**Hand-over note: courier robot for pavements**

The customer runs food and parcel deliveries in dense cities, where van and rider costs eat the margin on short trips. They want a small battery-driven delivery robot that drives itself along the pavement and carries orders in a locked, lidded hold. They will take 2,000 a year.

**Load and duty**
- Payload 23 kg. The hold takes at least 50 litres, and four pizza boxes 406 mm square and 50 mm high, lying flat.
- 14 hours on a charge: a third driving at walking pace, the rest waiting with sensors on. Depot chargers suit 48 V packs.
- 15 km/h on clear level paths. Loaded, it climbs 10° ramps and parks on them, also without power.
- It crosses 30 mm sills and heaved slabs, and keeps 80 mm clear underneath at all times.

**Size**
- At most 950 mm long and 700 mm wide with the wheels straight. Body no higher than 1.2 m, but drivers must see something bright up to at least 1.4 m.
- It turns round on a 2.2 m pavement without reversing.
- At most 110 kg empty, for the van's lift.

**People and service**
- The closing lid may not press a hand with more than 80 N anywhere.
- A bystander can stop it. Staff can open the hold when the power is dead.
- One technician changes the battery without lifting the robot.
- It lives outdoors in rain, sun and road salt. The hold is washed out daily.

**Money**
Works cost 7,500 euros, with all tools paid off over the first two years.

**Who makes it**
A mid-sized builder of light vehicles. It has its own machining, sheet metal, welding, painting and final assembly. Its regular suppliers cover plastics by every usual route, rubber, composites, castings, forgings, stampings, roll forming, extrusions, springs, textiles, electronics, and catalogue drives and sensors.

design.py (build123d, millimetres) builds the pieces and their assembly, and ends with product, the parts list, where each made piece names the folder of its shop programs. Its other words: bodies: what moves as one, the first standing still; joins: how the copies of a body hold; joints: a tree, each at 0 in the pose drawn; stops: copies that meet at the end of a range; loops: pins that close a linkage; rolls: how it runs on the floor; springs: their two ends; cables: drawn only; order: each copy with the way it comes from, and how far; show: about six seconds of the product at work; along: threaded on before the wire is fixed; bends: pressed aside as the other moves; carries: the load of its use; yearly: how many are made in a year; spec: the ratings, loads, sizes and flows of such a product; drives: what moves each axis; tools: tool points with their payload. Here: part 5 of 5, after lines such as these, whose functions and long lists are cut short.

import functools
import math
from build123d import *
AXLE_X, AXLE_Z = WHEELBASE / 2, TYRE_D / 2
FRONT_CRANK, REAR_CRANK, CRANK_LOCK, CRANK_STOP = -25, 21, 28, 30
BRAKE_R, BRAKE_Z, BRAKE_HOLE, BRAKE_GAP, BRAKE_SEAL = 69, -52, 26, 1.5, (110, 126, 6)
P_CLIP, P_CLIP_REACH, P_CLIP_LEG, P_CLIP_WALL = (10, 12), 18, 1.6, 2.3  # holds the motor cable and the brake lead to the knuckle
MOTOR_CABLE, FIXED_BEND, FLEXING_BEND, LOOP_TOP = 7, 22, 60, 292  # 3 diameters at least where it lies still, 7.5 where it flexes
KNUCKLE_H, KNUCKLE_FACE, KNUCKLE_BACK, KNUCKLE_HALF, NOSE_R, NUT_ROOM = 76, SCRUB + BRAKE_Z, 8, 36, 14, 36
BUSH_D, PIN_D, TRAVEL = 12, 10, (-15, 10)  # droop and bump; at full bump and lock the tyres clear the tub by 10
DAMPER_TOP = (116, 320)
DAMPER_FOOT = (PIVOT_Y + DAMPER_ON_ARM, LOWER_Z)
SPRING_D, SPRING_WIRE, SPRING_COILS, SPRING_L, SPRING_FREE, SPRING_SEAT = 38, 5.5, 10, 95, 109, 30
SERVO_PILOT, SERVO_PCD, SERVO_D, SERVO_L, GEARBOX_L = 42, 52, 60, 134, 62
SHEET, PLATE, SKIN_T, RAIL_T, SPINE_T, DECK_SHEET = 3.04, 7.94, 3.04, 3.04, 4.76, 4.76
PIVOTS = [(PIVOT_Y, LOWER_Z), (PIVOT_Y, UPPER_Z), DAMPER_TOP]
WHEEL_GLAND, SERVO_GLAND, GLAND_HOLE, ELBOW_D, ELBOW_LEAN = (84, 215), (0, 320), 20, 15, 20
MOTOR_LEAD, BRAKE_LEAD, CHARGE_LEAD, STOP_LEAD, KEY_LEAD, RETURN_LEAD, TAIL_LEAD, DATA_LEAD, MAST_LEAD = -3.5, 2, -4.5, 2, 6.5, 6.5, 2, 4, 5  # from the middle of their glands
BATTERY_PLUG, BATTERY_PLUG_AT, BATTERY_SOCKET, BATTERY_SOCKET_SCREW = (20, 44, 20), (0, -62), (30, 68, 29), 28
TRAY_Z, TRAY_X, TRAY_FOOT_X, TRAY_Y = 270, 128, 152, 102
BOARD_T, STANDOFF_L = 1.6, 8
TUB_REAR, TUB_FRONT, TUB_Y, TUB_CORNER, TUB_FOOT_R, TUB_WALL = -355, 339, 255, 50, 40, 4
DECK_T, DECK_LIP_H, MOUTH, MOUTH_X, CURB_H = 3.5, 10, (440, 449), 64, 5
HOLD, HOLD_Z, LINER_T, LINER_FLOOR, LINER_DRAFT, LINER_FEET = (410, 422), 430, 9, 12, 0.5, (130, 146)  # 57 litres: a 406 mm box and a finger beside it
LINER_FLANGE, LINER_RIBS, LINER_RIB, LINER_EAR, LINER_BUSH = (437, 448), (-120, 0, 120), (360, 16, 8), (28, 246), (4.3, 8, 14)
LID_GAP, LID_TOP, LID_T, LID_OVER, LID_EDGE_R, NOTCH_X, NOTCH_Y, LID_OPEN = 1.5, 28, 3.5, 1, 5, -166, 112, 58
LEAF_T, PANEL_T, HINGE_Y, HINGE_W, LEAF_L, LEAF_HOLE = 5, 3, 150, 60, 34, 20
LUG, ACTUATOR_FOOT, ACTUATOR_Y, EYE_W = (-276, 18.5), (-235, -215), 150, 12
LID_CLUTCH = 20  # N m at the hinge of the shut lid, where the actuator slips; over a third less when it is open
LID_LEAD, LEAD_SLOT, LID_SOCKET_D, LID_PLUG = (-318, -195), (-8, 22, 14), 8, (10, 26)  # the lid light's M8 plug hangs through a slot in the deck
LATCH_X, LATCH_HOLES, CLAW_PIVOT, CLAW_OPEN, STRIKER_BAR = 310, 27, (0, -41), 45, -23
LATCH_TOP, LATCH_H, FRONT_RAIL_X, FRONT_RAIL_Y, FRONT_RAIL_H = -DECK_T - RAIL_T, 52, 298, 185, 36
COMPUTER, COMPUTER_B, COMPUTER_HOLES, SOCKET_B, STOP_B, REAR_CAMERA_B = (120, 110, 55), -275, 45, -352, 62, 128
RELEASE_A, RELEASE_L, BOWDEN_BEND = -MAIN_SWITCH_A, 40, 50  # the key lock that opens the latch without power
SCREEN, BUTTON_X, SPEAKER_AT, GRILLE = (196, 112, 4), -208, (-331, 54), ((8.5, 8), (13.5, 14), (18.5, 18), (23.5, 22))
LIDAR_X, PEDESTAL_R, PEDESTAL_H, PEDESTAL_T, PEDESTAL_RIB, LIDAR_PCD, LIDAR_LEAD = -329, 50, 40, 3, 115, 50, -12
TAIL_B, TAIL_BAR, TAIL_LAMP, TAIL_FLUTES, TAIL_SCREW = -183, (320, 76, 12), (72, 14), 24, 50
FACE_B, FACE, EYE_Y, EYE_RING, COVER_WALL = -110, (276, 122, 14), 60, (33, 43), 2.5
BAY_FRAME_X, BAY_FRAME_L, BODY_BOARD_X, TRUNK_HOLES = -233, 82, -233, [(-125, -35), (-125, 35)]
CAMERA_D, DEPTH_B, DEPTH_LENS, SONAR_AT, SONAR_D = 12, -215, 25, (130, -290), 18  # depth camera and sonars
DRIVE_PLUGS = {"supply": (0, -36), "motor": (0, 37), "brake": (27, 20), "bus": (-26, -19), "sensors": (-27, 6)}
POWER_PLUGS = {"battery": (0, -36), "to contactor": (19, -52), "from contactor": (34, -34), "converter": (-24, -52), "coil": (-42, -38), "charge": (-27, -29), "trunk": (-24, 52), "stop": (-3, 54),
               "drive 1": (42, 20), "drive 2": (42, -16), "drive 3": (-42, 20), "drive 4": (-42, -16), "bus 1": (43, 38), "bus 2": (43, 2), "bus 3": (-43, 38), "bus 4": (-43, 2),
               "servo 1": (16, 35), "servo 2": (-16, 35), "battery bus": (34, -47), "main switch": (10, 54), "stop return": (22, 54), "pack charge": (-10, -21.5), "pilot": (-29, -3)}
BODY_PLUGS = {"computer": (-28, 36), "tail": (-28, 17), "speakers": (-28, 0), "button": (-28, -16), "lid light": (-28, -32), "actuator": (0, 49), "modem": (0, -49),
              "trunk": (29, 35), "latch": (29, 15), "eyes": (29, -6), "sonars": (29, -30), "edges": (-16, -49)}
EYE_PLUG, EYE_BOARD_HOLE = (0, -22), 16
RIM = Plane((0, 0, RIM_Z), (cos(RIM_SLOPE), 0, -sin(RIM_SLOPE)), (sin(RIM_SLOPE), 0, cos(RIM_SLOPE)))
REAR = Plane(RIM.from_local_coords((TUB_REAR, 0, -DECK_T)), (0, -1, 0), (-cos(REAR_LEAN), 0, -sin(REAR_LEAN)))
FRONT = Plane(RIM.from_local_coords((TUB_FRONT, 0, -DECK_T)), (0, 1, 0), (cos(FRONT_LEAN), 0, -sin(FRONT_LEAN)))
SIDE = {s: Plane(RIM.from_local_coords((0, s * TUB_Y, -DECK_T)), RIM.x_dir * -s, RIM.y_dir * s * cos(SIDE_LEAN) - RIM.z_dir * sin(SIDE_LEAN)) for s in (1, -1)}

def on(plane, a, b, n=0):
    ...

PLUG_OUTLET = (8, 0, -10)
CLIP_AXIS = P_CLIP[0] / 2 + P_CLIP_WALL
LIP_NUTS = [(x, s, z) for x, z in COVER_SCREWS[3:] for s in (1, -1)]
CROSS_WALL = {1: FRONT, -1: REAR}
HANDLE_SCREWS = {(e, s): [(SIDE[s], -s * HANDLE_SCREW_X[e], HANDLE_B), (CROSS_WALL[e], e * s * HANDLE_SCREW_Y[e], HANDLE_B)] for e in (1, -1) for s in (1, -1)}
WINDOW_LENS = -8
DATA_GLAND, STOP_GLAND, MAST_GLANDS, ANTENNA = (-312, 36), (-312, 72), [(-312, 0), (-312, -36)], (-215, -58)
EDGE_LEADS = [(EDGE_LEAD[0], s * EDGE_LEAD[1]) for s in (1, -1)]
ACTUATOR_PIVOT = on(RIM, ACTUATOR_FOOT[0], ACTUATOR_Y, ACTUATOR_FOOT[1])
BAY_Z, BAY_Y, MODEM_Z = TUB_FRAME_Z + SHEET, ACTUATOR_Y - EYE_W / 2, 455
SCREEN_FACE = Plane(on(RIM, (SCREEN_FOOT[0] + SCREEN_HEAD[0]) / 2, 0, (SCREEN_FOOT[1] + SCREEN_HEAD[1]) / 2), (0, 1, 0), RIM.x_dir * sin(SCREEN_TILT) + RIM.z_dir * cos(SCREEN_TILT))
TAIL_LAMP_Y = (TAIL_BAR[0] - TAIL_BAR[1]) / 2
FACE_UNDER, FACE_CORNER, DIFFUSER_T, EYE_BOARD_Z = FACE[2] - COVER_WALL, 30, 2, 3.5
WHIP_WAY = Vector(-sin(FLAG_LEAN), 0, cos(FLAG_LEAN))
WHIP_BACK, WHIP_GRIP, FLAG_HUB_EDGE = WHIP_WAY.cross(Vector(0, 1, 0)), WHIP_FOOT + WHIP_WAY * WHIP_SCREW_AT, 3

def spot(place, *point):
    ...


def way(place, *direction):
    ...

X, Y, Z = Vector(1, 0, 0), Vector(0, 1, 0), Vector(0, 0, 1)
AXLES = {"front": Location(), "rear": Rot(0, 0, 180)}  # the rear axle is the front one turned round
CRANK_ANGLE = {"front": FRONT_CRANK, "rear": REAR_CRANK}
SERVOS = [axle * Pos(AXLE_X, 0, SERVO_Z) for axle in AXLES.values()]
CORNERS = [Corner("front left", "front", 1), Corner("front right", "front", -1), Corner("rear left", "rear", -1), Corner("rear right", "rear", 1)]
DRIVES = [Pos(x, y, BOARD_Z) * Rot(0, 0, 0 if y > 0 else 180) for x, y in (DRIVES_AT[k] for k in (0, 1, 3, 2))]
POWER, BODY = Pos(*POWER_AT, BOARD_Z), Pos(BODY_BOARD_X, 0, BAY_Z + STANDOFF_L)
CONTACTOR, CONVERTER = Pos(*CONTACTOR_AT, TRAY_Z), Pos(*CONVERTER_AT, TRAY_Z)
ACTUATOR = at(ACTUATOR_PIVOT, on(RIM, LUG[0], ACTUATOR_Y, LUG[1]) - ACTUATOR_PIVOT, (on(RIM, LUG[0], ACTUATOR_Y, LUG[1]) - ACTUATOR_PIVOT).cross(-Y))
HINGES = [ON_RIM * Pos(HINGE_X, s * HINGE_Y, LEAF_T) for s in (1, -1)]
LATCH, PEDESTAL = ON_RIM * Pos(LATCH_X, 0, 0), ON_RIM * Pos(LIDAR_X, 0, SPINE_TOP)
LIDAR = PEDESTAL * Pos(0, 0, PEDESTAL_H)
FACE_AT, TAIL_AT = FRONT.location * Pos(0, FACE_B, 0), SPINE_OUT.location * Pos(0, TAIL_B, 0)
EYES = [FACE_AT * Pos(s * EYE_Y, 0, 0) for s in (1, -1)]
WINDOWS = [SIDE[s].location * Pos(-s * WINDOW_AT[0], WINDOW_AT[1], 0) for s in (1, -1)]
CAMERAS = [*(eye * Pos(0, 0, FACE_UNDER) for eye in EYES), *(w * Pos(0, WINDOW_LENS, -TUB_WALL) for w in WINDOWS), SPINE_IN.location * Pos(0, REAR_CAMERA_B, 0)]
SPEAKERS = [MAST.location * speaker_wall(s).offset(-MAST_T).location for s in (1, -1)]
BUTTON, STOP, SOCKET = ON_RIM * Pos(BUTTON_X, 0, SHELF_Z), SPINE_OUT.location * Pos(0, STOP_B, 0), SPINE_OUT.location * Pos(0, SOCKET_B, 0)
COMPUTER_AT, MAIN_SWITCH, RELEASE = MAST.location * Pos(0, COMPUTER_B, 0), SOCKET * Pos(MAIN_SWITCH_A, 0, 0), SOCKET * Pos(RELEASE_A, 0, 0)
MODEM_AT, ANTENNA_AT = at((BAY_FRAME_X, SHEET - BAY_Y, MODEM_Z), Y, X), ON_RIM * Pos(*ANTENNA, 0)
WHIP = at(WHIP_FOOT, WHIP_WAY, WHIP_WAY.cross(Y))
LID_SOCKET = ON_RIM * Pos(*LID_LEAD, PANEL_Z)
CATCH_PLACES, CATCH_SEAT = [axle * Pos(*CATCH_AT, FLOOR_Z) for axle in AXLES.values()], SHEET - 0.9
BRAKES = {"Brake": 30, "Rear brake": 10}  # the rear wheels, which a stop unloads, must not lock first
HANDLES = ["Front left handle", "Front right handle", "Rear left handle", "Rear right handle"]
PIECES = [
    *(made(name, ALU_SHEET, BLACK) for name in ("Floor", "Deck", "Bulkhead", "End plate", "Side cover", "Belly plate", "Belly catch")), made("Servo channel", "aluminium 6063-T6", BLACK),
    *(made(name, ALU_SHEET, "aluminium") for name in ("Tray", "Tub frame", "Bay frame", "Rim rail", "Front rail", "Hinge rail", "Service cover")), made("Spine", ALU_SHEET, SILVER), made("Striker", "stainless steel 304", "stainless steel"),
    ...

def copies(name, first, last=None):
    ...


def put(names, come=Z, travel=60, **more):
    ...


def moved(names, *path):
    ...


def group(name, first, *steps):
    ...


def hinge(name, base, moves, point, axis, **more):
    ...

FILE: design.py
def cable(d, finish, *route):
    """A cable through corners, each rounded to five diameters where there is room; a body's name, or another radius, holds for the corners after it."""
    body, radius, corners, radii = "frame", 5 * d, [], []
    for item in route:
        if isinstance(item, str):
            body = item
        elif isinstance(item, (int, float)):
            radius = item
        else:
            corners.append((body, Vector(item)))
            radii.append(radius)
    legs = [b[1] - a[1] for a, b in zip(corners, corners[1:])]
    needs = [0, *(r * math.tan(math.radians(a.get_angle(b)) / 2) for r, a, b in zip(radii[1:], legs, legs[1:])), 0]
    room = [min(1, leg.length / max(needs[k] + needs[k + 1], 1)) for k, leg in enumerate(legs)]
    points = [(*corners[0], legs[0])]
    for k, (body, corner) in enumerate(corners[1:-1], 1):
        back = needs[k] * min(room[k - 1], room[k])
        points += [(body, corner - legs[k - 1].normalized() * back, legs[k - 1]), (body, corner + legs[k].normalized() * back, legs[k])]
    points.append((*corners[-1], legs[-1]))
    kept = [p for k, p in enumerate(points) if k in (0, len(points) - 1) or min((p[1] - points[k - 1][1]).length, (p[1] - points[-1][1]).length) > d]
    return {"d": d, "finish": finish, "through": [[body, tuple(p), tuple(t.normalized())] for body, p, t in kept]}


def plug(board, plugs, name, aside=0):
    return spot(board, plugs[name][0], plugs[name][1] + aside, BOARD_T)


def over(point, z):
    return Vector(point.X, point.Y, z)


def arch(d, finish, start, end, z):
    return cable(d, finish, start, over(start, z), over(end, z), end)


WIRE, POWER_WIRE = "black rubber", "#e06a10 rubber"
bodies, joins, joints, loops, stops, springs, bends, drives, cables = {"frame": []}, [], [], [], [], [], [], [], []

# TIG seams of the chassis
joins += [[a, b, "weld"] for k in (1, 2) for a, b in (("Floor-1", f"Bulkhead-{k}"), ("Deck-1", f"Bulkhead-{k}"), ("Deck-1", f"End plate-{k}"), (f"Servo channel-{k}", f"Bulkhead-{k}"), (f"Servo channel-{k}", f"End plate-{k}"))]
# The nuts and standoffs are clinched: the sheet flows into a groove of each
RAIL_NUTS = {"Rim rail-1": copies("Rail nut", 1, 4), "Rim rail-2": copies("Rail nut", 5, 8), "Front rail-1": copies("Rail nut", 9, 10), "Hinge rail-1": copies("Rail nut", 11, 14)}
CLINCHED = {"Floor-1": copies("Cover nut", 1, 4) + copies("Belly nut", 1, 8), "Tray-1": copies("Standoff", 1, 20) + copies("Unit nut", 1, 4) + copies("Tray nut", 1, 4),
            "Bay frame-1": copies("Standoff", 21, 24), "Deck-1": copies("Tub nut", 1, 4), "Tub frame-1": copies("Service standoff", 1, 4), **RAIL_NUTS}
DECK_GLANDS = ["Data gland-1", *copies("Mast gland", 1, 2), "Stop gland-1"]
SAFETY_EDGES = ["Left safety edge-1", "Right safety edge-1"]
joins += [[nut, sheet, "press"] for sheet, nuts in CLINCHED.items() for nut in nuts]
joins += [[name, "Lid panel-1", "press"] for name in copies("Lid insert", 1, 4)] + [["Lid socket-1", "Lid panel-1", "snap"], ["Charge cap-1", "Charge socket-1", "press"]]
joins += [[name, "Rim deck-1", "glue"] for name in SAFETY_EDGES]
joins += [[name, f"Bulkhead-{k}", "snap"] for k in (1, 2) for name in (*copies("Wheel gland", 2 * k - 1, 2 * k), f"Servo gland-{k}")] + [[name, "Rim deck-1", "snap"] for name in DECK_GLANDS]
joins += [[name, "Tub-1", "snap"] for name in (*copies("Sonar", 1, 2), "Charge gland-1", "Trunk gland-1")] + [[name, "Spine-1", "snap"] for name in ("Tail gland-1", "Lidar gland-1")]
joins += [[a, b, "glue"] for a, b in [("Side gasket-1", "Side cover-1"), ("Side gasket-2", "Side cover-2"), ("Spine gasket-1", "Spine-1"), ("Belly gasket-1", "Belly plate-1"), ("Hatch gasket-1", "Deck-1"), ("Face gasket-1", "Tub-1"),
                                      ("Lid seal-1", "Lid panel-1"), ("Antenna-1", "Rim deck-1"), ("Lid-1", "Lid panel-1"), ("Lid light-1", "Lid panel-1"), ("Screen-1", "Mast housing-1"), ("Flag sleeve-1", "Whip-1"),
                                      ("Camera-5", "Spine-1"), ("Camera dome-1", "Spine-1"), ("Depth camera-1", "Tub-1"), ("Rim deck-1", "Tub-1"), ("Service gasket-1", "Service cover-1")]]
joins += [[f"{a}-{k + more}", b, "glue"] for k in (1, 2) for a, more, b in [("Window bezel", 0, "Tub-1"), ("Camera", 2, "Tub-1"), ("Camera", 0, "Face panel-1"), ("Eye diffuser", 0, "Face panel-1"), ("Speaker", 0, "Mast housing-1"), ("Tail lamp", 0, "Tail bar-1")]]
joins.append(["Pennant-1", "Flag sleeve-1", "sew"])

order = [{"put": ["Floor-1"]}, put(copies("Belly nut", 1, 8), Z, 20), *(put(f"Cover nut-{k}", -Y * s, 10) for k, (_, s, _) in enumerate(LIP_NUTS, 1))]
order += [put("Bulkhead-1", X), put("Bulkhead-2", -X), put("Servo channel-1", X), put("Servo channel-2", -X), put("End plate-1", X), put("End plate-2", -X),
          group("deck", "Deck-1", put(copies("Tub nut", 1, 4), -Z, 20)), put("@deck")]

for k, end in enumerate(AXLES, 1):
    ahead = way(AXLES[end], 1, 0, 0)
    crank_screws, lock = copies("Crank screw", 4 * k - 3, 4 * k), [s * CRANK_STOP - CRANK_ANGLE[end] for s in (-1, 1)]
    bodies[f"{end} crank"] = [f"{name}-{k}" for name in ("Crank", "Steering shaft", "Stop pin")] + crank_screws + copies("Crank pin", 2 * k - 1, 2 * k) + [f"Rod end ball-{4 * k - 3}", f"Rod end ball-{4 * k - 1}"]
    joins.append([f"Stop pin-{k}", f"Crank-{k}", "press"])
    joints.append(hinge(f"{end} steering", "frame", f"{end} crank", SERVOS[k - 1].position, Z, range=lock))
    stops += [{"joint": f"{end} steering", "at": angle, "between": [f"Stop pin-{k}", f"Servo channel-{k}"]} for angle in lock]
    # To steer at a standstill the brakes are released, and each tyre rolls round its kingpin. In a stop the servo's own brake holds the axle.
    drives.append({"joint": f"{end} steering", "by": [f"Steering gearbox-{k}", f"Steering shaft-{k}"], "rated": 40, "peak": 70, "speed": 90, "brake": True})
    order += [put([*copies("Wheel gland", 2 * k - 1, 2 * k), f"Servo gland-{k}"], ahead, 20), put([f"Steering {part}-{k}" for part in ("gearbox", "motor", "shaft")], Z, 180), put(copies("Servo screw", 4 * k - 3, 4 * k), -Z, 100),
              group(f"{end} crank", f"Crank-{k}", put(f"Stop pin-{k}", Z, 30)), put(f"@{end} crank", -Z, 100), put(crank_screws, -Z, 80)]

for k, c in enumerate(CORNERS):
    one = lambda name: f"{name}-{k + 1}"
    some = lambda name, n: copies(name, n * k + 1, n * k + n)
    lower, upper, stay, turns, wheel, tie, tube, rod = (f"{c.name} {part}" for part in ("lower wishbone", "upper wishbone", "upright", "knuckle", "wheel", "tie rod", "damper", "damper rod"))
    arms, arm_bushes, upright_bushes, pins, nuts = some("Wishbone", 2), some("Wishbone bush", 4), some("Upright bush", 4), some("Fork pin", 3), some("Fork pin nut", 3)
    kingpin_bushes, kingpins, ends, balls, jams = (some(name, 2) for name in ("Kingpin bush", "Kingpin", "Rod end", "Rod end ball", "Jam nut"))
    brake, disc = (f"{list(BRAKES)[k // 2]}{part}-{k % 2 + 1}" for part in ("", " disc"))
    frame_pins, frame_nuts, stator = some("Frame pin", 3), some("Frame pin nut", 3), [one("Stator"), *some("Stator winding", 2), one("Stator sensor board")]
    bodies[lower], bodies[upper] = [arms[0], *arm_bushes[:2], *pins[:2], *nuts[:2]], [arms[1], *arm_bushes[2:], pins[2], nuts[2]]
    bodies[stay], bodies[tie] = [one("Upright"), *upright_bushes, *kingpin_bushes], [one("Tie rod"), *ends, *jams]
    bodies[turns] = [*map(one, ("Knuckle", "Axle hub", "Knuckle pin", "Knuckle pin nut", "Wheel shaft", "Shaft key", "Shaft washer", "Shaft nut", "Motor socket", "Motor plug", "Wave washer", "Shaft circlip", "Cable clip",
                                "Outer bearing inner", "Inner bearing inner", "Brake seal")), brake, *stator, *kingpins, balls[1], *some("Brake screw", 4)]
    bodies[wheel] = [*map(one, ("Rim", "Tyre", "Valve", "Valve screw", "Hub cap", "Motor cover", "Cover circlip", "Cover ring", "Shaft seal", "Rotor magnets", "Encoder ring", "Outer bearing outer", "Inner bearing outer")), disc, *some("Motor screw", 6)]
    bodies[tube], bodies[rod] = [*map(one, ("Damper body", "Spring", "Long spacer", "Short spacer"))], [one("Damper rod"), one("Bump rubber")]
    joins += [[b, arms[i // 2], "press"] for i, b in enumerate(arm_bushes)] + [[b, one("Upright"), "press"] for b in upright_bushes + kingpin_bushes] + [[one("Brake seal"), brake, "press"]]
    # With one side of its bead in the well the tyre is levered over the flange; its air lifts the beads over the humps
    joins += [[one(a), one(b), how] for a, b, how in [("Stator", "Wheel shaft", "press"), ("Outer bearing outer", "Rim", "press"), ("Inner bearing outer", "Motor cover", "press"), ("Shaft seal", "Motor cover", "press"),
                                                      ("Axle hub", "Knuckle", "press"), ("Motor socket", "Wheel shaft", "glue"), ("Tyre", "Rim", "press"),
                                                      ("Shaft circlip", "Wheel shaft", "snap"), ("Cover circlip", "Motor cover", "snap"),
                                                      ("Long spacer", "Damper body", "press"), ("Short spacer", "Damper body", "press"),
                                                      ("Rotor magnets", "Rim", "glue"), ("Encoder ring", "Motor cover", "glue"), ("Hub cap", "Rim", "glue")]]
    lift, axis, strut, top, foot = c.out.cross(Z), way(c.hub, 0, 0, 1), way(c.damper, 0, 0, 1), c.point(AXLE_X, *DAMPER_TOP), c.point(AXLE_X, *DAMPER_FOOT)
    joints += [hinge(f"{c.name} suspension", "frame", lower, c.arms[0].position, lift, range=list(TRAVEL)), hinge(upper, "frame", upper, c.arms[1].position, lift),
               hinge(stay, lower, stay, c.point(AXLE_X, *c.arm_pins[1]), lift), hinge(f"{c.name} kingpin", stay, turns, c.knuckle.position, Z), hinge(wheel, turns, wheel, c.hub.position, axis * c.out.Y),
               {"name": tie, "type": "ball", "on": f"{c.end} crank", "moves": tie, "at": tuple(c.balls[0]), "axis": tuple(c.along)}, hinge(tube, "frame", tube, top, lift),
               {"name": rod, "type": "slide", "on": tube, "moves": rod, "at": tuple(foot), "axis": tuple(strut)}]
    loops += [{"between": [upper, stay], "at": tuple(c.point(AXLE_X, *c.arm_pins[2])), "axis": tuple(lift)}, {"between": [rod, lower], "at": tuple(foot), "axis": tuple(lift)},
              {"between": [tie, turns], "type": "ball", "at": tuple(c.balls[1]), "axis": tuple(Z)}]
    stops += [{"joint": f"{c.name} suspension", "at": end, "between": [one("Damper rod"), one("Damper body")]} for end in TRAVEL]
    bends.append([one("Bump rubber"), one("Damper body")])
    springs.append({"copy": one("Spring"), "from": [rod, tuple(spot(c.damper, 0, 0, SPRING_SEAT))], "to": [tube, tuple(spot(c.damper, 0, 0, SPRING_SEAT + SPRING_L))]})
    drives.append({"joint": wheel, "by": [one("Stator"), one("Rotor magnets")], "rated": 12, "peak": 35, "speed": 1620, "brake": True})

    radial = way(c.wheel, 1, 0, 0)
    from_inside = lambda i: (moved(names, -c.ahead * 20, Z * (230 - PIVOTS[i][1]), c.out * 200) for names in (some("Pin seal ring", 3)[i], some("Pin washer", 3)[i], frame_nuts[i]))
    order += [step for i in (0, 1) for step in (group(arms[i], arms[i], put(arm_bushes[2 * i], c.ahead, 20), put(arm_bushes[2 * i + 1], -c.ahead, 20)), put("@" + arms[i], c.out, 120),
                                                put(frame_pins[i], c.ahead, 150), *from_inside(i))]
    order += [group(tube, [*map(one, ("Damper body", "Damper rod", "Spring", "Bump rubber"))], put(one("Long spacer"), -c.ahead, 20), put(one("Short spacer"), c.ahead, 20)), put("@" + tube, c.out, 120),
              put(frame_pins[2], c.ahead, 150), *from_inside(2), put(pins[0], c.ahead, 100), put(nuts[0], -c.ahead, 14)]
    order += [group(f"{c.name} rim", one("Rim"), put([one("Outer bearing outer"), one("Outer bearing inner")], -axis), put(one("Valve"), axis, 40), put(one("Valve screw"), radial, 30), put(one("Hub cap"), axis), put(one("Tyre"), axis, 80)),
              group(f"{c.name} cover", one("Motor cover"), put([one("Inner bearing outer"), one("Inner bearing inner")], axis), put(one("Cover circlip"), axis), put(one("Encoder ring"), axis), put(one("Cover ring"), axis)),
              group(tie, one("Tie rod"), *(step for i, come in enumerate((-c.along, c.along)) for step in (put(jams[i], come, 20), put([ends[i], balls[i]], come, 30)))),
              group(stay, one("Upright"), put(upright_bushes[::2], c.ahead, 20), put(upright_bushes[1::2], -c.ahead, 20), put(kingpin_bushes[0], Z, 20), put(kingpin_bushes[1], -Z, 20)),
              group(turns, one("Knuckle"), put(one("Axle hub"), axis, 30)), group(f"{c.name} brake", [brake, disc], put(one("Brake seal"), axis, 20)),
              group(c.name, one("Wheel shaft"), put([*stator, one("Rotor magnets")], axis), put(one("Motor socket"), -axis, 20), put(one("Wave washer"), axis, 30), put(f"@{c.name} rim", axis, 100),
                    put(f"@{c.name} cover", -axis, 100), put(one("Shaft circlip"), -axis, 80), put(one("Shaft seal"), -axis, 80),
                    put(some("Motor screw", 6), -axis, 30), put(one("Shaft key"), way(c.hub, 1, 0, 0), 80), put(f"@{c.name} brake", -axis, 80),
                    put("@" + turns, -axis), put(one("Shaft washer"), -axis), put(one("Shaft nut"), -axis), put(one("Cable clip"), -axis), put(some("Brake screw", 4), -axis), put(one("Motor plug"), -axis),
                    put("@" + tie, -c.out), put(one("Knuckle pin"), -Z, 60), put(one("Knuckle pin nut"), Z, 30), put("@" + stay, -c.out, 80), put(kingpins[0], Z), put(kingpins[1], -Z)),
              put("@" + c.name, c.out, 220), put(pins[1:], c.ahead, 100), moved(nuts[1], -c.ahead * 14, -Z * 100), moved(nuts[2], -c.ahead * 14, Z * 200), put(one("Crank pin"), -Z, 80)]

W, BACK, FORE = RIM.z_dir, REAR.z_dir, RIM.x_dir
bodies["lid"] = ["Lid-1", "Lid panel-1", "Lid light-1", "Lid socket-1", "Lid plug-1", "Lid seal-1", "Lid pin-1", "Pin nut-2", "Striker-1", *copies("Striker screw", 1, 2),
                 *copies("Upper hinge leaf", 1, 2), *copies("Lid screw", 1, 4), *copies("Lid insert", 1, 4)]
bodies |= {"actuator": ["Lid actuator-1"], "actuator rod": ["Lid actuator rod-1"], "claw": ["Latch claw-1"], "lidar rotor": ["Lidar rotor-1"]}
# The actuator's stroke ends when the lid's notch is 7 from the lidar's pedestal
stops.append({"joint": "lid", "at": LID_OPEN, "between": ["Lid actuator rod-1", "Lid actuator-1"]})

joints += [hinge("latch", "frame", "claw", spot(LATCH, 0, *CLAW_PIVOT), -FORE, range=[-CLAW_OPEN, 0]), hinge("lid", "frame", "lid", HINGES[0].position, -Y, range=[0, LID_OPEN]),
           hinge("actuator", "frame", "actuator", ACTUATOR_PIVOT, Y), {"name": "actuator rod", "type": "slide", "on": "actuator", "moves": "actuator rod", "at": tuple(ACTUATOR_PIVOT), "axis": tuple(way(ACTUATOR, 0, 0, 1))},
           hinge("lidar", "frame", "lidar rotor", LIDAR.position, W)]
for k, (end, place) in enumerate(zip(AXLES, CATCH_PLACES), 1):
    bodies[f"{end} catch"] = [f"Belly catch-{k}"]
    joints.append(hinge(f"{end} catch", "frame", f"{end} catch", place.position, Z, holds_by=[f"Catch rubber-{k}", f"Belly catch-{k}"]))
loops.append({"between": ["actuator rod", "lid"], "at": tuple(on(RIM, LUG[0], ACTUATOR_Y, LUG[1])), "axis": tuple(Y)})
# The lid's actuator has no brake: its screw locks itself
drives += [{"joint": "lid", "by": ["Lid actuator-1", "Lid actuator rod-1"], "rated": 12, "peak": LID_CLUTCH, "speed": 24, "brake": True},
           {"joint": "latch", "by": ["Latch-1", "Latch claw-1"], "rated": 0.9, "peak": 1.8, "speed": 120}, {"joint": "lidar", "by": ["Lidar base-1", "Lidar rotor-1"], "rated": 0.01, "peak": 0.03, "speed": 3600}]

rail_group = lambda name, *more: group(name, name, put(RAIL_NUTS[name], -W, 12), *more)
order += [group("tray", "Tray-1", put(copies("Standoff", 1, 20) + copies("Unit nut", 1, 4), -Z, 20), put(copies("Tray nut", 1, 4), Z, 20),
                put([*copies("Drive board", 1, 4), "Power board-1", "Contactor-1", "Converter-1"]), put("Battery socket-1", -Z, 20),
                put(copies("Board screw", 1, 20) + copies("Unit screw", 1, 4) + copies("Socket screw", 1, 2))),
          put("@tray", Z, 240), put(copies("Tray screw", 1, 4), -Z, 30), put("Hatch gasket-1", Z, 10),
          group("face", "Face panel-1", put(copies("Eye diffuser", 1, 2) + copies("Camera", 1, 2), -FRONT.z_dir), put(copies("Eye board", 1, 2), -FRONT.z_dir), put(copies("Eye screw", 1, 8), -FRONT.z_dir)),
          *map(rail_group, ("Rim rail-1", "Rim rail-2", "Hinge rail-1")), rail_group("Front rail-1", put(["Latch-1", "Latch claw-1"], -W, 70), put(copies("Latch screw", 1, 2), W, 20)),
          group("tub", "Tub-1", put(["Charge gland-1", "Trunk gland-1"]), put("@Hinge rail-1", -BACK), put("@Front rail-1", -FRONT.z_dir), put("Face gasket-1", FRONT.z_dir, 10), put("@face", FRONT.z_dir),
                put(copies("Sonar", 1, 2), FRONT.z_dir), put(["Depth camera-1", *copies("Face screw", 1, 4)], -FRONT.z_dir),
                *(step for k, s in enumerate((1, -1), 1) for step in (put(f"Window bezel-{k}", SIDE[s].z_dir), put(f"Camera-{k + 2}", -SIDE[s].z_dir), put(f"@Rim rail-{k}", -SIDE[s].z_dir))),
                *(put(f"Handle limiter-{k}", wall.z_dir, 10) for k, (wall, _, _) in enumerate(sum(HANDLE_SCREWS.values(), []), 1)),
                *(step for k, (e, s) in enumerate(HANDLE_SCREWS) for step in (put(f"{HANDLES[k]}-1", (SIDE[s].z_dir + CROSS_WALL[e].z_dir).normalized()), put(f"Handle nut-{2 * k + 1}", -SIDE[s].y_dir, 30),
                                                                             put(f"Handle nut-{2 * k + 2}", -CROSS_WALL[e].y_dir, 30), put(f"Handle screw-{2 * k + 1}", -SIDE[s].z_dir, 30),
                                                                             put(f"Handle screw-{2 * k + 2}", -CROSS_WALL[e].z_dir, 70))),
                put("Flag socket-1", SIDE[1].z_dir), put(copies("Flag screw", 1, 2), -SIDE[1].z_dir, 30)),
          put("@tub"), put(copies("Tub limiter", 1, 4), Z, 450), group("tub frame", "Tub frame-1", put(copies("Service standoff", 1, 4), -Z, 20)), put("@tub frame", Z, 450),
          group("bay", "Bay frame-1", put(copies("Standoff", 21, 24), -Z, 20), put("Body board-1"), put(copies("Board screw", 21, 24)), put("Modem-1", Y),
                put(copies("Modem screw", 1, 2), -Y, 20), put(["Lid actuator-1", "Lid actuator rod-1"], Y), put("Actuator pin-1", Y), put("Pin nut-1", -Y, 20)),
          put("@bay", Z, 450), put(copies("Tub screw", 1, 4), Z, 450),
          group("spine", "Spine-1", put("Spine gasket-1", -BACK), put(copies("Spine spacer", 1, 6), -BACK), put("Tail gland-1", BACK), put("Lidar gland-1", W),
                put(["Tail bar-1", "Charge socket-1", "Stop button-1", "Main switch-1", "Release lock-1", "Camera dome-1"], BACK),
                put([*copies("Tail lamp", 1, 2), "Charge cap-1"], BACK), put([*copies("Tail screw", 1, 2), *copies("Panel nut", 1, 4), "Camera-5", "Computer-1"], -BACK), put(copies("Computer screw", 1, 4), BACK),
                put("Pedestal-1", W), put([f"Lidar {part}-1" for part in ("base", "window", "cap", "rotor")], W), put(copies("Lidar screw", 1, 4), -W)),
          put("@spine", BACK, 140), put(copies("Spine foot screw", 1, 4), -X, 30),
          *(moved(names, -BACK * 20, X * 160, Z * 500) for names in (copies("Spine washer", 1, 4), copies("Spine screw", 1, 4) + copies("Hinge rail screw", 1, 2))),
          group("rim deck", "Rim deck-1", put([*DECK_GLANDS, *SAFETY_EDGES, "Antenna-1"], W)), moved("@rim deck", W * 16, FORE * 15, W * 45, FORE * 300),
          put(copies("Rim limiter", 1, 8) + copies("Hinge limiter", 1, 4), W, 20), put(copies("Rim screw", 1, 8), W, 20),
          group("mast", "Mast housing-1", put("Lid button-1", W), moved("Panel nut-5", -W * 40), *(moved(f"Speaker-{k}", -way(place, 0, 0, 2), -W * 100) for k, place in enumerate(SPEAKERS, 1)),
                moved("Screen-1", SCREEN_FACE.z_dir * 3, (FORE + W * 0.35) * 120)),
          put("@mast", FORE, 140), put(copies("Mast screw", 1, 4), BACK, 30),
          group("service cover", "Service cover-1", put("Service gasket-1", -Z, 10)), moved("@service cover", Z * 60, X * MOUTH_X, Z * 400), put(copies("Service screw", 1, 4), Z, 450),
          put("Liner-1", Z, 450), put(copies("Liner bush", 1, 2), W, 20), put(copies("Liner screw", 1, 2), W, 20),
          # The panel is hung first, and the skin bonded to it with even gaps. Only the open lid comes off again: by its plug, the actuator's pin and the four screws of its upper leaves.
          group("lid", "Lid panel-1", put(copies("Lid insert", 1, 4), -W, 20), *(put([f"Upper hinge leaf-{k}", f"Lower hinge leaf-{k}"], -W) for k in (1, 2)), put(["Striker-1", "Lid seal-1", "Lid socket-1"], -W),
                put([*copies("Lid screw", 1, 4), *copies("Striker screw", 1, 2), "Lid plug-1"], -W), put("Lid light-1", W)),
          put("@lid", W, 260), put(copies("Hinge screw", 1, 4), W), moved("Lid pin-1", Y * 31, W * 30), moved("Pin nut-2", -Y * 10, W * 30), put("Lid-1", W, 260),
          group("flag", "Whip-1", put("Flag sleeve-1", WHIP_WAY, 300), put("Pennant-1", way(WHIP, 0, 1, 0))), put("@flag", WHIP_WAY), put("Whip screw-1", WHIP_BACK, 20),
          group("battery", "Belly plate-1", put(["Battery-1", "Belly gasket-1"], Z, 120), put(copies("Belly spacer", 1, 6), Z, 10), put(copies("Battery screw", 1, 4), -Z, 30)),
          put("@battery", -Z, 120), put(copies("Belly screw", 1, 6), -Z, 30), *(put(copies(name, 1, 2), -Z, 30) for name in ("Catch spacer", "Belly catch", "Catch rubber", "Catch pin"))]
for k, side in enumerate((Y, -Y), 1):
    order += [group(f"side cover {k}", f"Side cover-{k}", put(f"Side gasket-{k}", -side, 10), put(copies("Cover spacer", 5 * k - 4, 5 * k), -side, 10)), moved(f"@side cover {k}", side * 3, -Z * 240),
              put(copies("Cover screw", 5 * k - 4, 5 * k), side, 14)]

# Rails
#   48 V battery, 30 A steady and 60 A for seconds: from the socket under the tray (2 x 6 mm2, the only XT60; CAN and the key's loop by the battery bus lead) to the power board.
#     The key on the spine switches the pack's output, which is the rail's only source.
#   54.6 V charge, 12 A: from the socket on the spine through a 15 A fuse and an ideal diode, so that its contacts are dead, to the pack's own charge port (2.5 mm2). It doesn't touch the rail.
#     The charger's plug bridges the socket's two pilot poles, which holds the run line off; the controller reads the pilot and the charger's voltage too.
#   48 V run line, 3 A: fuse, the stop button's first contact and the watchdog's switch in series. It feeds the contactor's coil, the precharge resistor, all six brakes and the enable input of every drive.
#   48 V traction, through the contactor, which closes once 33 ohm have charged the rail: four drive boards (2 x 2.5 mm2, 15 A fuse, 8 A steady, 25 A peak in the phases; CAN and run line by the bus leads)
#     and two steering servos (2 x 0.75 mm2, which the Micro-Fit's contacts take; CAN and run line, 7.5 A fuse, 2 A, 6 A peak). Each board clamps the rail; above 56 V the drives stop regenerating and drop their brakes.
#   24 V, 6 A, from the converter: by the trunk (2 x 1.5 mm2, CAN and run line) to the body board.
#   12 V for the gate drivers, 5 V for the amplifiers, 3.3 V for controllers and motor sensors: made on the boards.
#   CAN, 250 kbit/s: each controller has a crystal, and 120 ohm end the bus on the power board and the body board.
# What is driven and read
#   Hub motor, Hall sensors and encoder: its drive board, by the plug on the shaft's end and the motor cable (3 x 1.5 mm2 and 8 signal cores), which parts into a phase plug and a sensor plug.
#   Wheel brake, 48 V 0.4 A to release and a third of that to stay off: the run line and its drive board's brake switch, by the brake lead. It bites when either drops.
#   Steering servo, its brake and its encoder: the driver in its cap, by the servo cable from the power board.
#   Stop button: its first contact breaks the run line; its second, by a lead and glands of its own, opens the run line's switch. The controller reads each, and won't run if they differ.
#     With no controller's help the contactor opens, the bridges are shut off, wheel and steering brakes bite, and lid and latch lose their supply.
#   Lid actuator: the body board's H-bridge, limited to 0.8 A. Latch, eyes, tail lamps and lid light: its switches. Lid button, safety edges and sonars: its inputs. Speakers: its amplifier.
#     Without power the key lock on the spine pulls the latch open by its Bowden cable, and the lid is lifted against the actuator's clutch.
#   Lidar (Ethernet), screen, five cameras (coax), depth camera and modem: the computer, which the body board feeds with 24 V and CAN. There is no fan.
# The leads between two units are drawn as one round cable, without their plugs and ties
power, body = functools.partial(plug, POWER, POWER_PLUGS), functools.partial(plug, BODY, BODY_PLUGS)
rear = lambda y, b, deep: on(REAR, -y, b, -deep)
front = lambda y, b, deep: on(FRONT, y, b, -deep)
top = functools.partial(on, RIM)
up_through = lambda gland, lead=0, high=20: [top(gland[0], gland[1] + lead, z) for z in (-30, high)]
COMPUTER_TOP, COMPUTER_SIDE = COMPUTER_B + COMPUTER[1] / 2, COMPUTER[0] / 2

for k, (c, board) in enumerate(zip(CORNERS, DRIVES), 1):
    turns, stay, drive = f"{c.name} knuckle", f"{c.name} upright", functools.partial(plug, board, DRIVE_PLUGS)
    motor, brake, clip_x, clip_y = drive("motor") + Z * 3, drive("brake"), BRAKE_HOLE + P_CLIP_REACH, KNUCKLE_BACK - P_CLIP_LEG + CLIP_AXIS
    # The motor cable lies still from its plug to the knuckle's clip, and behind the gland. Between the two, both leads arch over the upper wishbone in a free loop, 240 long.
    up, bend = way(c.gland, 0, 1, 0), lambda lead: spot(c.gland, 0, lead, FIXED_BEND + MOTOR_LEAD - lead - PLATE)
    crest = lambda lead, z: bend(lead) + up * ((z - bend(lead).Z) / up.Z)
    cables += [cable(MOTOR_CABLE, POWER_WIRE, turns, spot(c.hub, 23, 0, -2), spot(c.hub, 0, 0, -2), spot(c.plug, 0, 0, 8)),
               cable(MOTOR_CABLE, WIRE, turns, FIXED_BEND, spot(c.plug, *PLUG_OUTLET), spot(c.plug, 13, 0, PLUG_OUTLET[2]), c.on_knuckle(clip_x - 1, -1, -29), c.on_knuckle(clip_x - 1.5, clip_y, 14),
                     FLEXING_BEND, c.on_knuckle(clip_x - 1.5, clip_y, LOOP_TOP - AXLE_Z), "frame", crest(MOTOR_LEAD, LOOP_TOP),
                     FIXED_BEND, bend(MOTOR_LEAD), spot(c.gland, 0, MOTOR_LEAD, -36), c.point(140, abs(motor.Y), 322), over(motor, 322), motor),
               cable(3, WIRE, motor + Z * 3, over(motor, 296), over(drive("sensors"), 296), drive("sensors")),
               cable(3, WIRE, turns, c.on_knuckle(clip_x + 12, KNUCKLE_FACE, -6), c.on_knuckle(clip_x + 12, clip_y, -6), c.on_knuckle(clip_x + 3.5, clip_y, 16),
                     FLEXING_BEND, c.on_knuckle(clip_x + 3.5, clip_y, LOOP_TOP - AXLE_Z + 6), "frame", crest(BRAKE_LEAD, LOOP_TOP + 6),
                     FIXED_BEND + MOTOR_LEAD - BRAKE_LEAD, bend(BRAKE_LEAD), spot(c.gland, 0, BRAKE_LEAD, -28), c.point(148, 70, 305), over(brake, 305), brake),
               arch(6, POWER_WIRE, power(f"drive {k}"), drive("supply"), 318), arch(3, WIRE, power(f"bus {k}"), drive("bus"), 304)]

for k, axle in enumerate(AXLES.values(), 1):
    end = power(f"servo {k}")
    cables.append(cable(6, WIRE, spot(axle, AXLE_X - SERVO_D / 2, *SERVO_GLAND), spot(axle, 130, *SERVO_GLAND), spot(axle, 70, 0, 334), over(end, 334), end))

pack = Vector(*BATTERY_PLUG_AT, TRAY_Z + 2)
cables += [arch(8, POWER_WIRE, pack, power("battery"), 325), arch(3, WIRE, pack + X * 6, power("battery bus"), 316), arch(4, POWER_WIRE, pack - X * 6.5, power("pack charge"), 319),
           cable(3, WIRE, over(power("charge"), 290), over(power("charge"), 300) + Y * 8, over(power("pilot"), 300), power("pilot")),
           arch(6, POWER_WIRE, spot(CONTACTOR, -6, -10, 38), power("to contactor"), 336), arch(6, POWER_WIRE, spot(CONTACTOR, 6, 10, 38), power("from contactor"), 336),
           arch(5, WIRE, spot(CONVERTER, 0, 0, 26), power("converter"), 322), arch(3, WIRE, spot(CONTACTOR, -8, 12, 38), power("coil"), 330)]

# from the chassis into the tub
LOW, LANE_IN, (TRUNK_X, TRUNK_Y) = 398, 22, TRUNK_HOLES[1]
cables += [cable(7, WIRE, power("trunk"), over(power("trunk"), 318), (TRUNK_X, TRUNK_Y, 318), (TRUNK_X, TRUNK_Y, LOW + 8), over(body("trunk"), LOW + 8), body("trunk")),
           cable(6, POWER_WIRE, power("charge"), over(power("charge"), 312), (TRUNK_X, -TRUNK_Y + CHARGE_LEAD, 312), (TRUNK_X, -TRUNK_Y + CHARGE_LEAD, LOW + 4), (-180, -20, LOW + 10), rear(0, SOCKET_B, 70), spot(SOCKET, 0, 0, -26)),
           cable(3, WIRE, power("stop"), over(power("stop"), 326), (TRUNK_X, -TRUNK_Y + STOP_LEAD, 326), (TRUNK_X, -TRUNK_Y + STOP_LEAD, LOW - 8), (-180, -TRUNK_Y - 8, LOW - 8), (-185, -TRUNK_Y - 8, 620),
                 *up_through(MAST_GLANDS[0]), rear(0, STOP_B, 46), spot(STOP, 0, 0, -30)),
           cable(3, WIRE, power("stop return"), over(power("stop return"), 338), (TRUNK_X, TRUNK_Y + RETURN_LEAD, 338), (TRUNK_X, TRUNK_Y + RETURN_LEAD, LOW - 2), (-180, 50, LOW - 2), (-185, 50, 620),
                 *up_through(STOP_GLAND), rear(8, STOP_B + 4, 52), spot(STOP, -8, 4, -30)),
           cable(4, WIRE, BOWDEN_BEND, spot(RELEASE, 0, 0, -RELEASE_L), spot(RELEASE, 0, 0, -RELEASE_L - 15), (-200, 62, 428), (-150, 62, LOW + 8), (140, 62, LOW + 8), front(30, -348, 18), front(0, -215, 24),
                 top(LATCH_X, -20, -110), top(LATCH_X, -20, LATCH_TOP - LATCH_H)),  # the latch's Bowden cable
           cable(3, WIRE, power("main switch"), over(power("main switch"), 332), (TRUNK_X, -TRUNK_Y + KEY_LEAD, 332), (TRUNK_X, -TRUNK_Y + KEY_LEAD, LOW + 11), spot(MAIN_SWITCH, 0, 0, -75), spot(MAIN_SWITCH, 0, 0, -30))]


def to_computer_top(d, y, *start):
    return cable(d, WIRE, *start, rear(y, -90, 26), rear(y, COMPUTER_TOP, 26))


def to_computer_side(d, s, b, lane, *start):
    """Back under the hold in its lane, beside the service hatch, and up to the computer's side."""
    return cable(d, WIRE, *start, (250, s * lane, LOW), (-130, s * lane, LOW), (-190, s * (lane - LANE_IN), LOW), rear(s * (lane - LANE_IN), b, 70), rear(s * (lane - LANE_IN), b, 30), rear(s * COMPUTER_SIDE, b, 30))


def from_body(name, aside, z, *rest):
    return cable(3, WIRE, body(name, aside), over(body(name, aside), z), *rest)


cables += [to_computer_top(6, 40, spot(LIDAR, LIDAR_LEAD, 0, 0), top(LIDAR_X + LIDAR_LEAD, 0, 125), top(LIDAR_X + LIDAR_LEAD, 32, 80), *up_through(DATA_GLAND, DATA_LEAD)[::-1]),
           to_computer_top(5, 28, SCREEN_FACE.origin, SCREEN_FACE.origin - SCREEN_FACE.z_dir * 24, *up_through(DATA_GLAND, -DATA_LEAD)[::-1]),
           to_computer_top(3, -28, spot(CAMERAS[4], 0, 0, -6), spot(CAMERAS[4], 0, 0, -26), rear(-28, 85, 24), *up_through(MAST_GLANDS[1], MAST_LEAD)[::-1]),
           cable(5, WIRE, body("computer"), over(body("computer"), 400), rear(LANE_IN, -365, 35), rear(LANE_IN, COMPUTER_B - COMPUTER[1] / 2, 35)),
           cable(5, WIRE, spot(MODEM_AT, 0, -30, 26), spot(MODEM_AT, 0, -30, 52), rear(-92, -240, 40), rear(-COMPUTER_SIDE, -240, 40)),
           from_body("modem", 0, MODEM_Z - 25, spot(MODEM_AT, 0, 25, 26)),
           cable(3, WIRE, spot(ANTENNA_AT, -31, 0, 6), spot(ANTENNA_AT, -55, 0, 8), *up_through(MAST_GLANDS[1], 0, 16)[::-1], spot(MODEM_AT, 0, -110, 13), spot(MODEM_AT, 0, -45, 13)),
           to_computer_side(4, 1, -240, 117, front(45, DEPTH_B, 11), front(98, DEPTH_B, 11), front(98, -333, 13)),
           from_body("latch", 0, LOW - 6, (-160, 54, LOW - 6), (-115, 100, LOW - 6), (245, 100, LOW - 6), front(54, -340, 12), front(54, -170, 12), top(LATCH_X, 20, -88), top(LATCH_X, 20, LATCH_TOP - LATCH_H)),
           from_body("button", 0, 620, *up_through(MAST_GLANDS[0], -MAST_LEAD, 14), top(-260, 0, 14), top(BUTTON_X - 11, 0, 14)),
           from_body("actuator", 0, 590, (-225, 85, 590), (-225, 100, 545), "actuator", spot(ACTUATOR, 0, -40, 70), spot(ACTUATOR, 0, -14, 70)),  # with a drip loop
           # The lid light's lead slides freely through the deck's slot: its hanging loop, 125 deep, gives the 45 that the open lid takes.
           from_body("lid light", 0, 715, top(-270, -135, -65), 28, top(-275, -135, -190), top(-290, LID_LEAD[1], -190), top(*LID_LEAD, -45), "lid", spot(LID_SOCKET, 0, 0, -LID_PLUG[1])),
           cable(3, WIRE, "lid", spot(LID_SOCKET, 0, -LID_SOCKET_D / 2, PANEL_T + 3), top(-320, -230, 18), top(-300, -TUB_Y + 10, 17))]
for k, s in enumerate((1, -1)):
    window, eye, lamp = WINDOWS[k], EYES[k], TAIL_AT * Pos(-s * TAIL_LAMP_Y, 0, TAIL_BAR[2] - COVER_WALL)
    speaker_way = up_through(MAST_GLANDS[k], s * MAST_LEAD)
    cables += [to_computer_side(3, s, -310, 103, spot(CAMERAS[k], 0, 0, -6), spot(eye, 0, 0, -24), front(s * 76, -190, 24), front(s * 76, -333, 13)),
               to_computer_side(3, s, -280, 110, spot(window, -s * 10, WINDOW_LENS, -7), (279, s * 224.5, 506), (298, s * 200, 495), (290, s * 160, LOW)),
               from_body("eyes", s * 4, LOW - 12, (-160, s * 66, LOW - 12), (-115, s * 106, LOW - 12), (245, s * 106, LOW - 12), front(s * 66, -343, 12), front(s * EYE_Y, -200, 14),
                         spot(eye, *EYE_PLUG, -14), spot(eye, *EYE_PLUG, EYE_BOARD_Z)),
               from_body("sonars", s * 4, LOW - 16, (-160, s * 114, LOW - 16), (235, s * 114, LOW - 16), front(s * SONAR_AT[0], -347, 14), front(s * SONAR_AT[0], SONAR_AT[1] - 8, 9)),
               from_body("edges", s * 1.6, 560, (-268, s * 100, 640), top(-315, s * 205, -75), top(*EDGE_LEADS[k], -25), top(*EDGE_LEADS[k], 0)),
               from_body("speakers", s * 3, 630, *speaker_way, spot(SPEAKERS[k], 0, 0, -45), spot(SPEAKERS[k], 0, 0, -16)),
               from_body("tail", s * 3, 590, rear(0, TAIL_B + s * TAIL_LEAD, 25), spot(TAIL_AT, 0, s * TAIL_LEAD, 7.5), spot(TAIL_AT, -s * TAIL_SCREW, 12, 7.5), spot(TAIL_AT, -s * 95, 0, 5), spot(lamp, s * 5, 0, 0))]

product = {
    "name": "Sidewalk delivery robot",
    "yearly": 2000,
    "pieces": {name: entry for piece in PIECES for name, entry in piece.items()},
    "bodies": bodies, "joins": joins, "joints": joints, "loops": loops, "stops": stops, "springs": springs, "bends": bends, "drives": drives, "cables": cables, "order": order,
    "rolls": {"along": [1, 0, 0], "wheels": [[f"{c.name} wheel", f"Tyre-{k}"] for k, c in enumerate(CORNERS, 1)]},
    "carries": [{"on": ["Liner-1"], "newtons": 230}],
    "tools": [{"on": "Liner-1", "at": [MOUTH_X, 0, HOLD_Z + LINER_RIB[2]], "payload_kg": 23}],
    "show": [{"move": {"front steering": -FRONT_CRANK, "rear steering": -REAR_CRANK, "latch": -CLAW_OPEN, "lidar": 360}, "seconds": 1},
             {"move": {"roll": 700, "lidar": 1080}, "seconds": 1.5},
             {"move": {"latch": 0}, "seconds": 0.4}, {"move": {"lid": LID_OPEN}, "seconds": 1.2}, {"light": True, "seconds": 0.3},
             {"move": {"lid": 0}, "seconds": 1.2}, {"move": {"latch": -CLAW_OPEN}, "seconds": 0.4},
             {"move": {"front steering": CRANK_LOCK - FRONT_CRANK, "rear steering": -CRANK_LOCK - REAR_CRANK, "lidar": 1440}, "seconds": 1}],
    "spec": {"grams": 96000, "volts": 48, "run_hours": 14, "loads": [{"joint": "lid", "newton_metres": LID_CLUTCH}]},
}
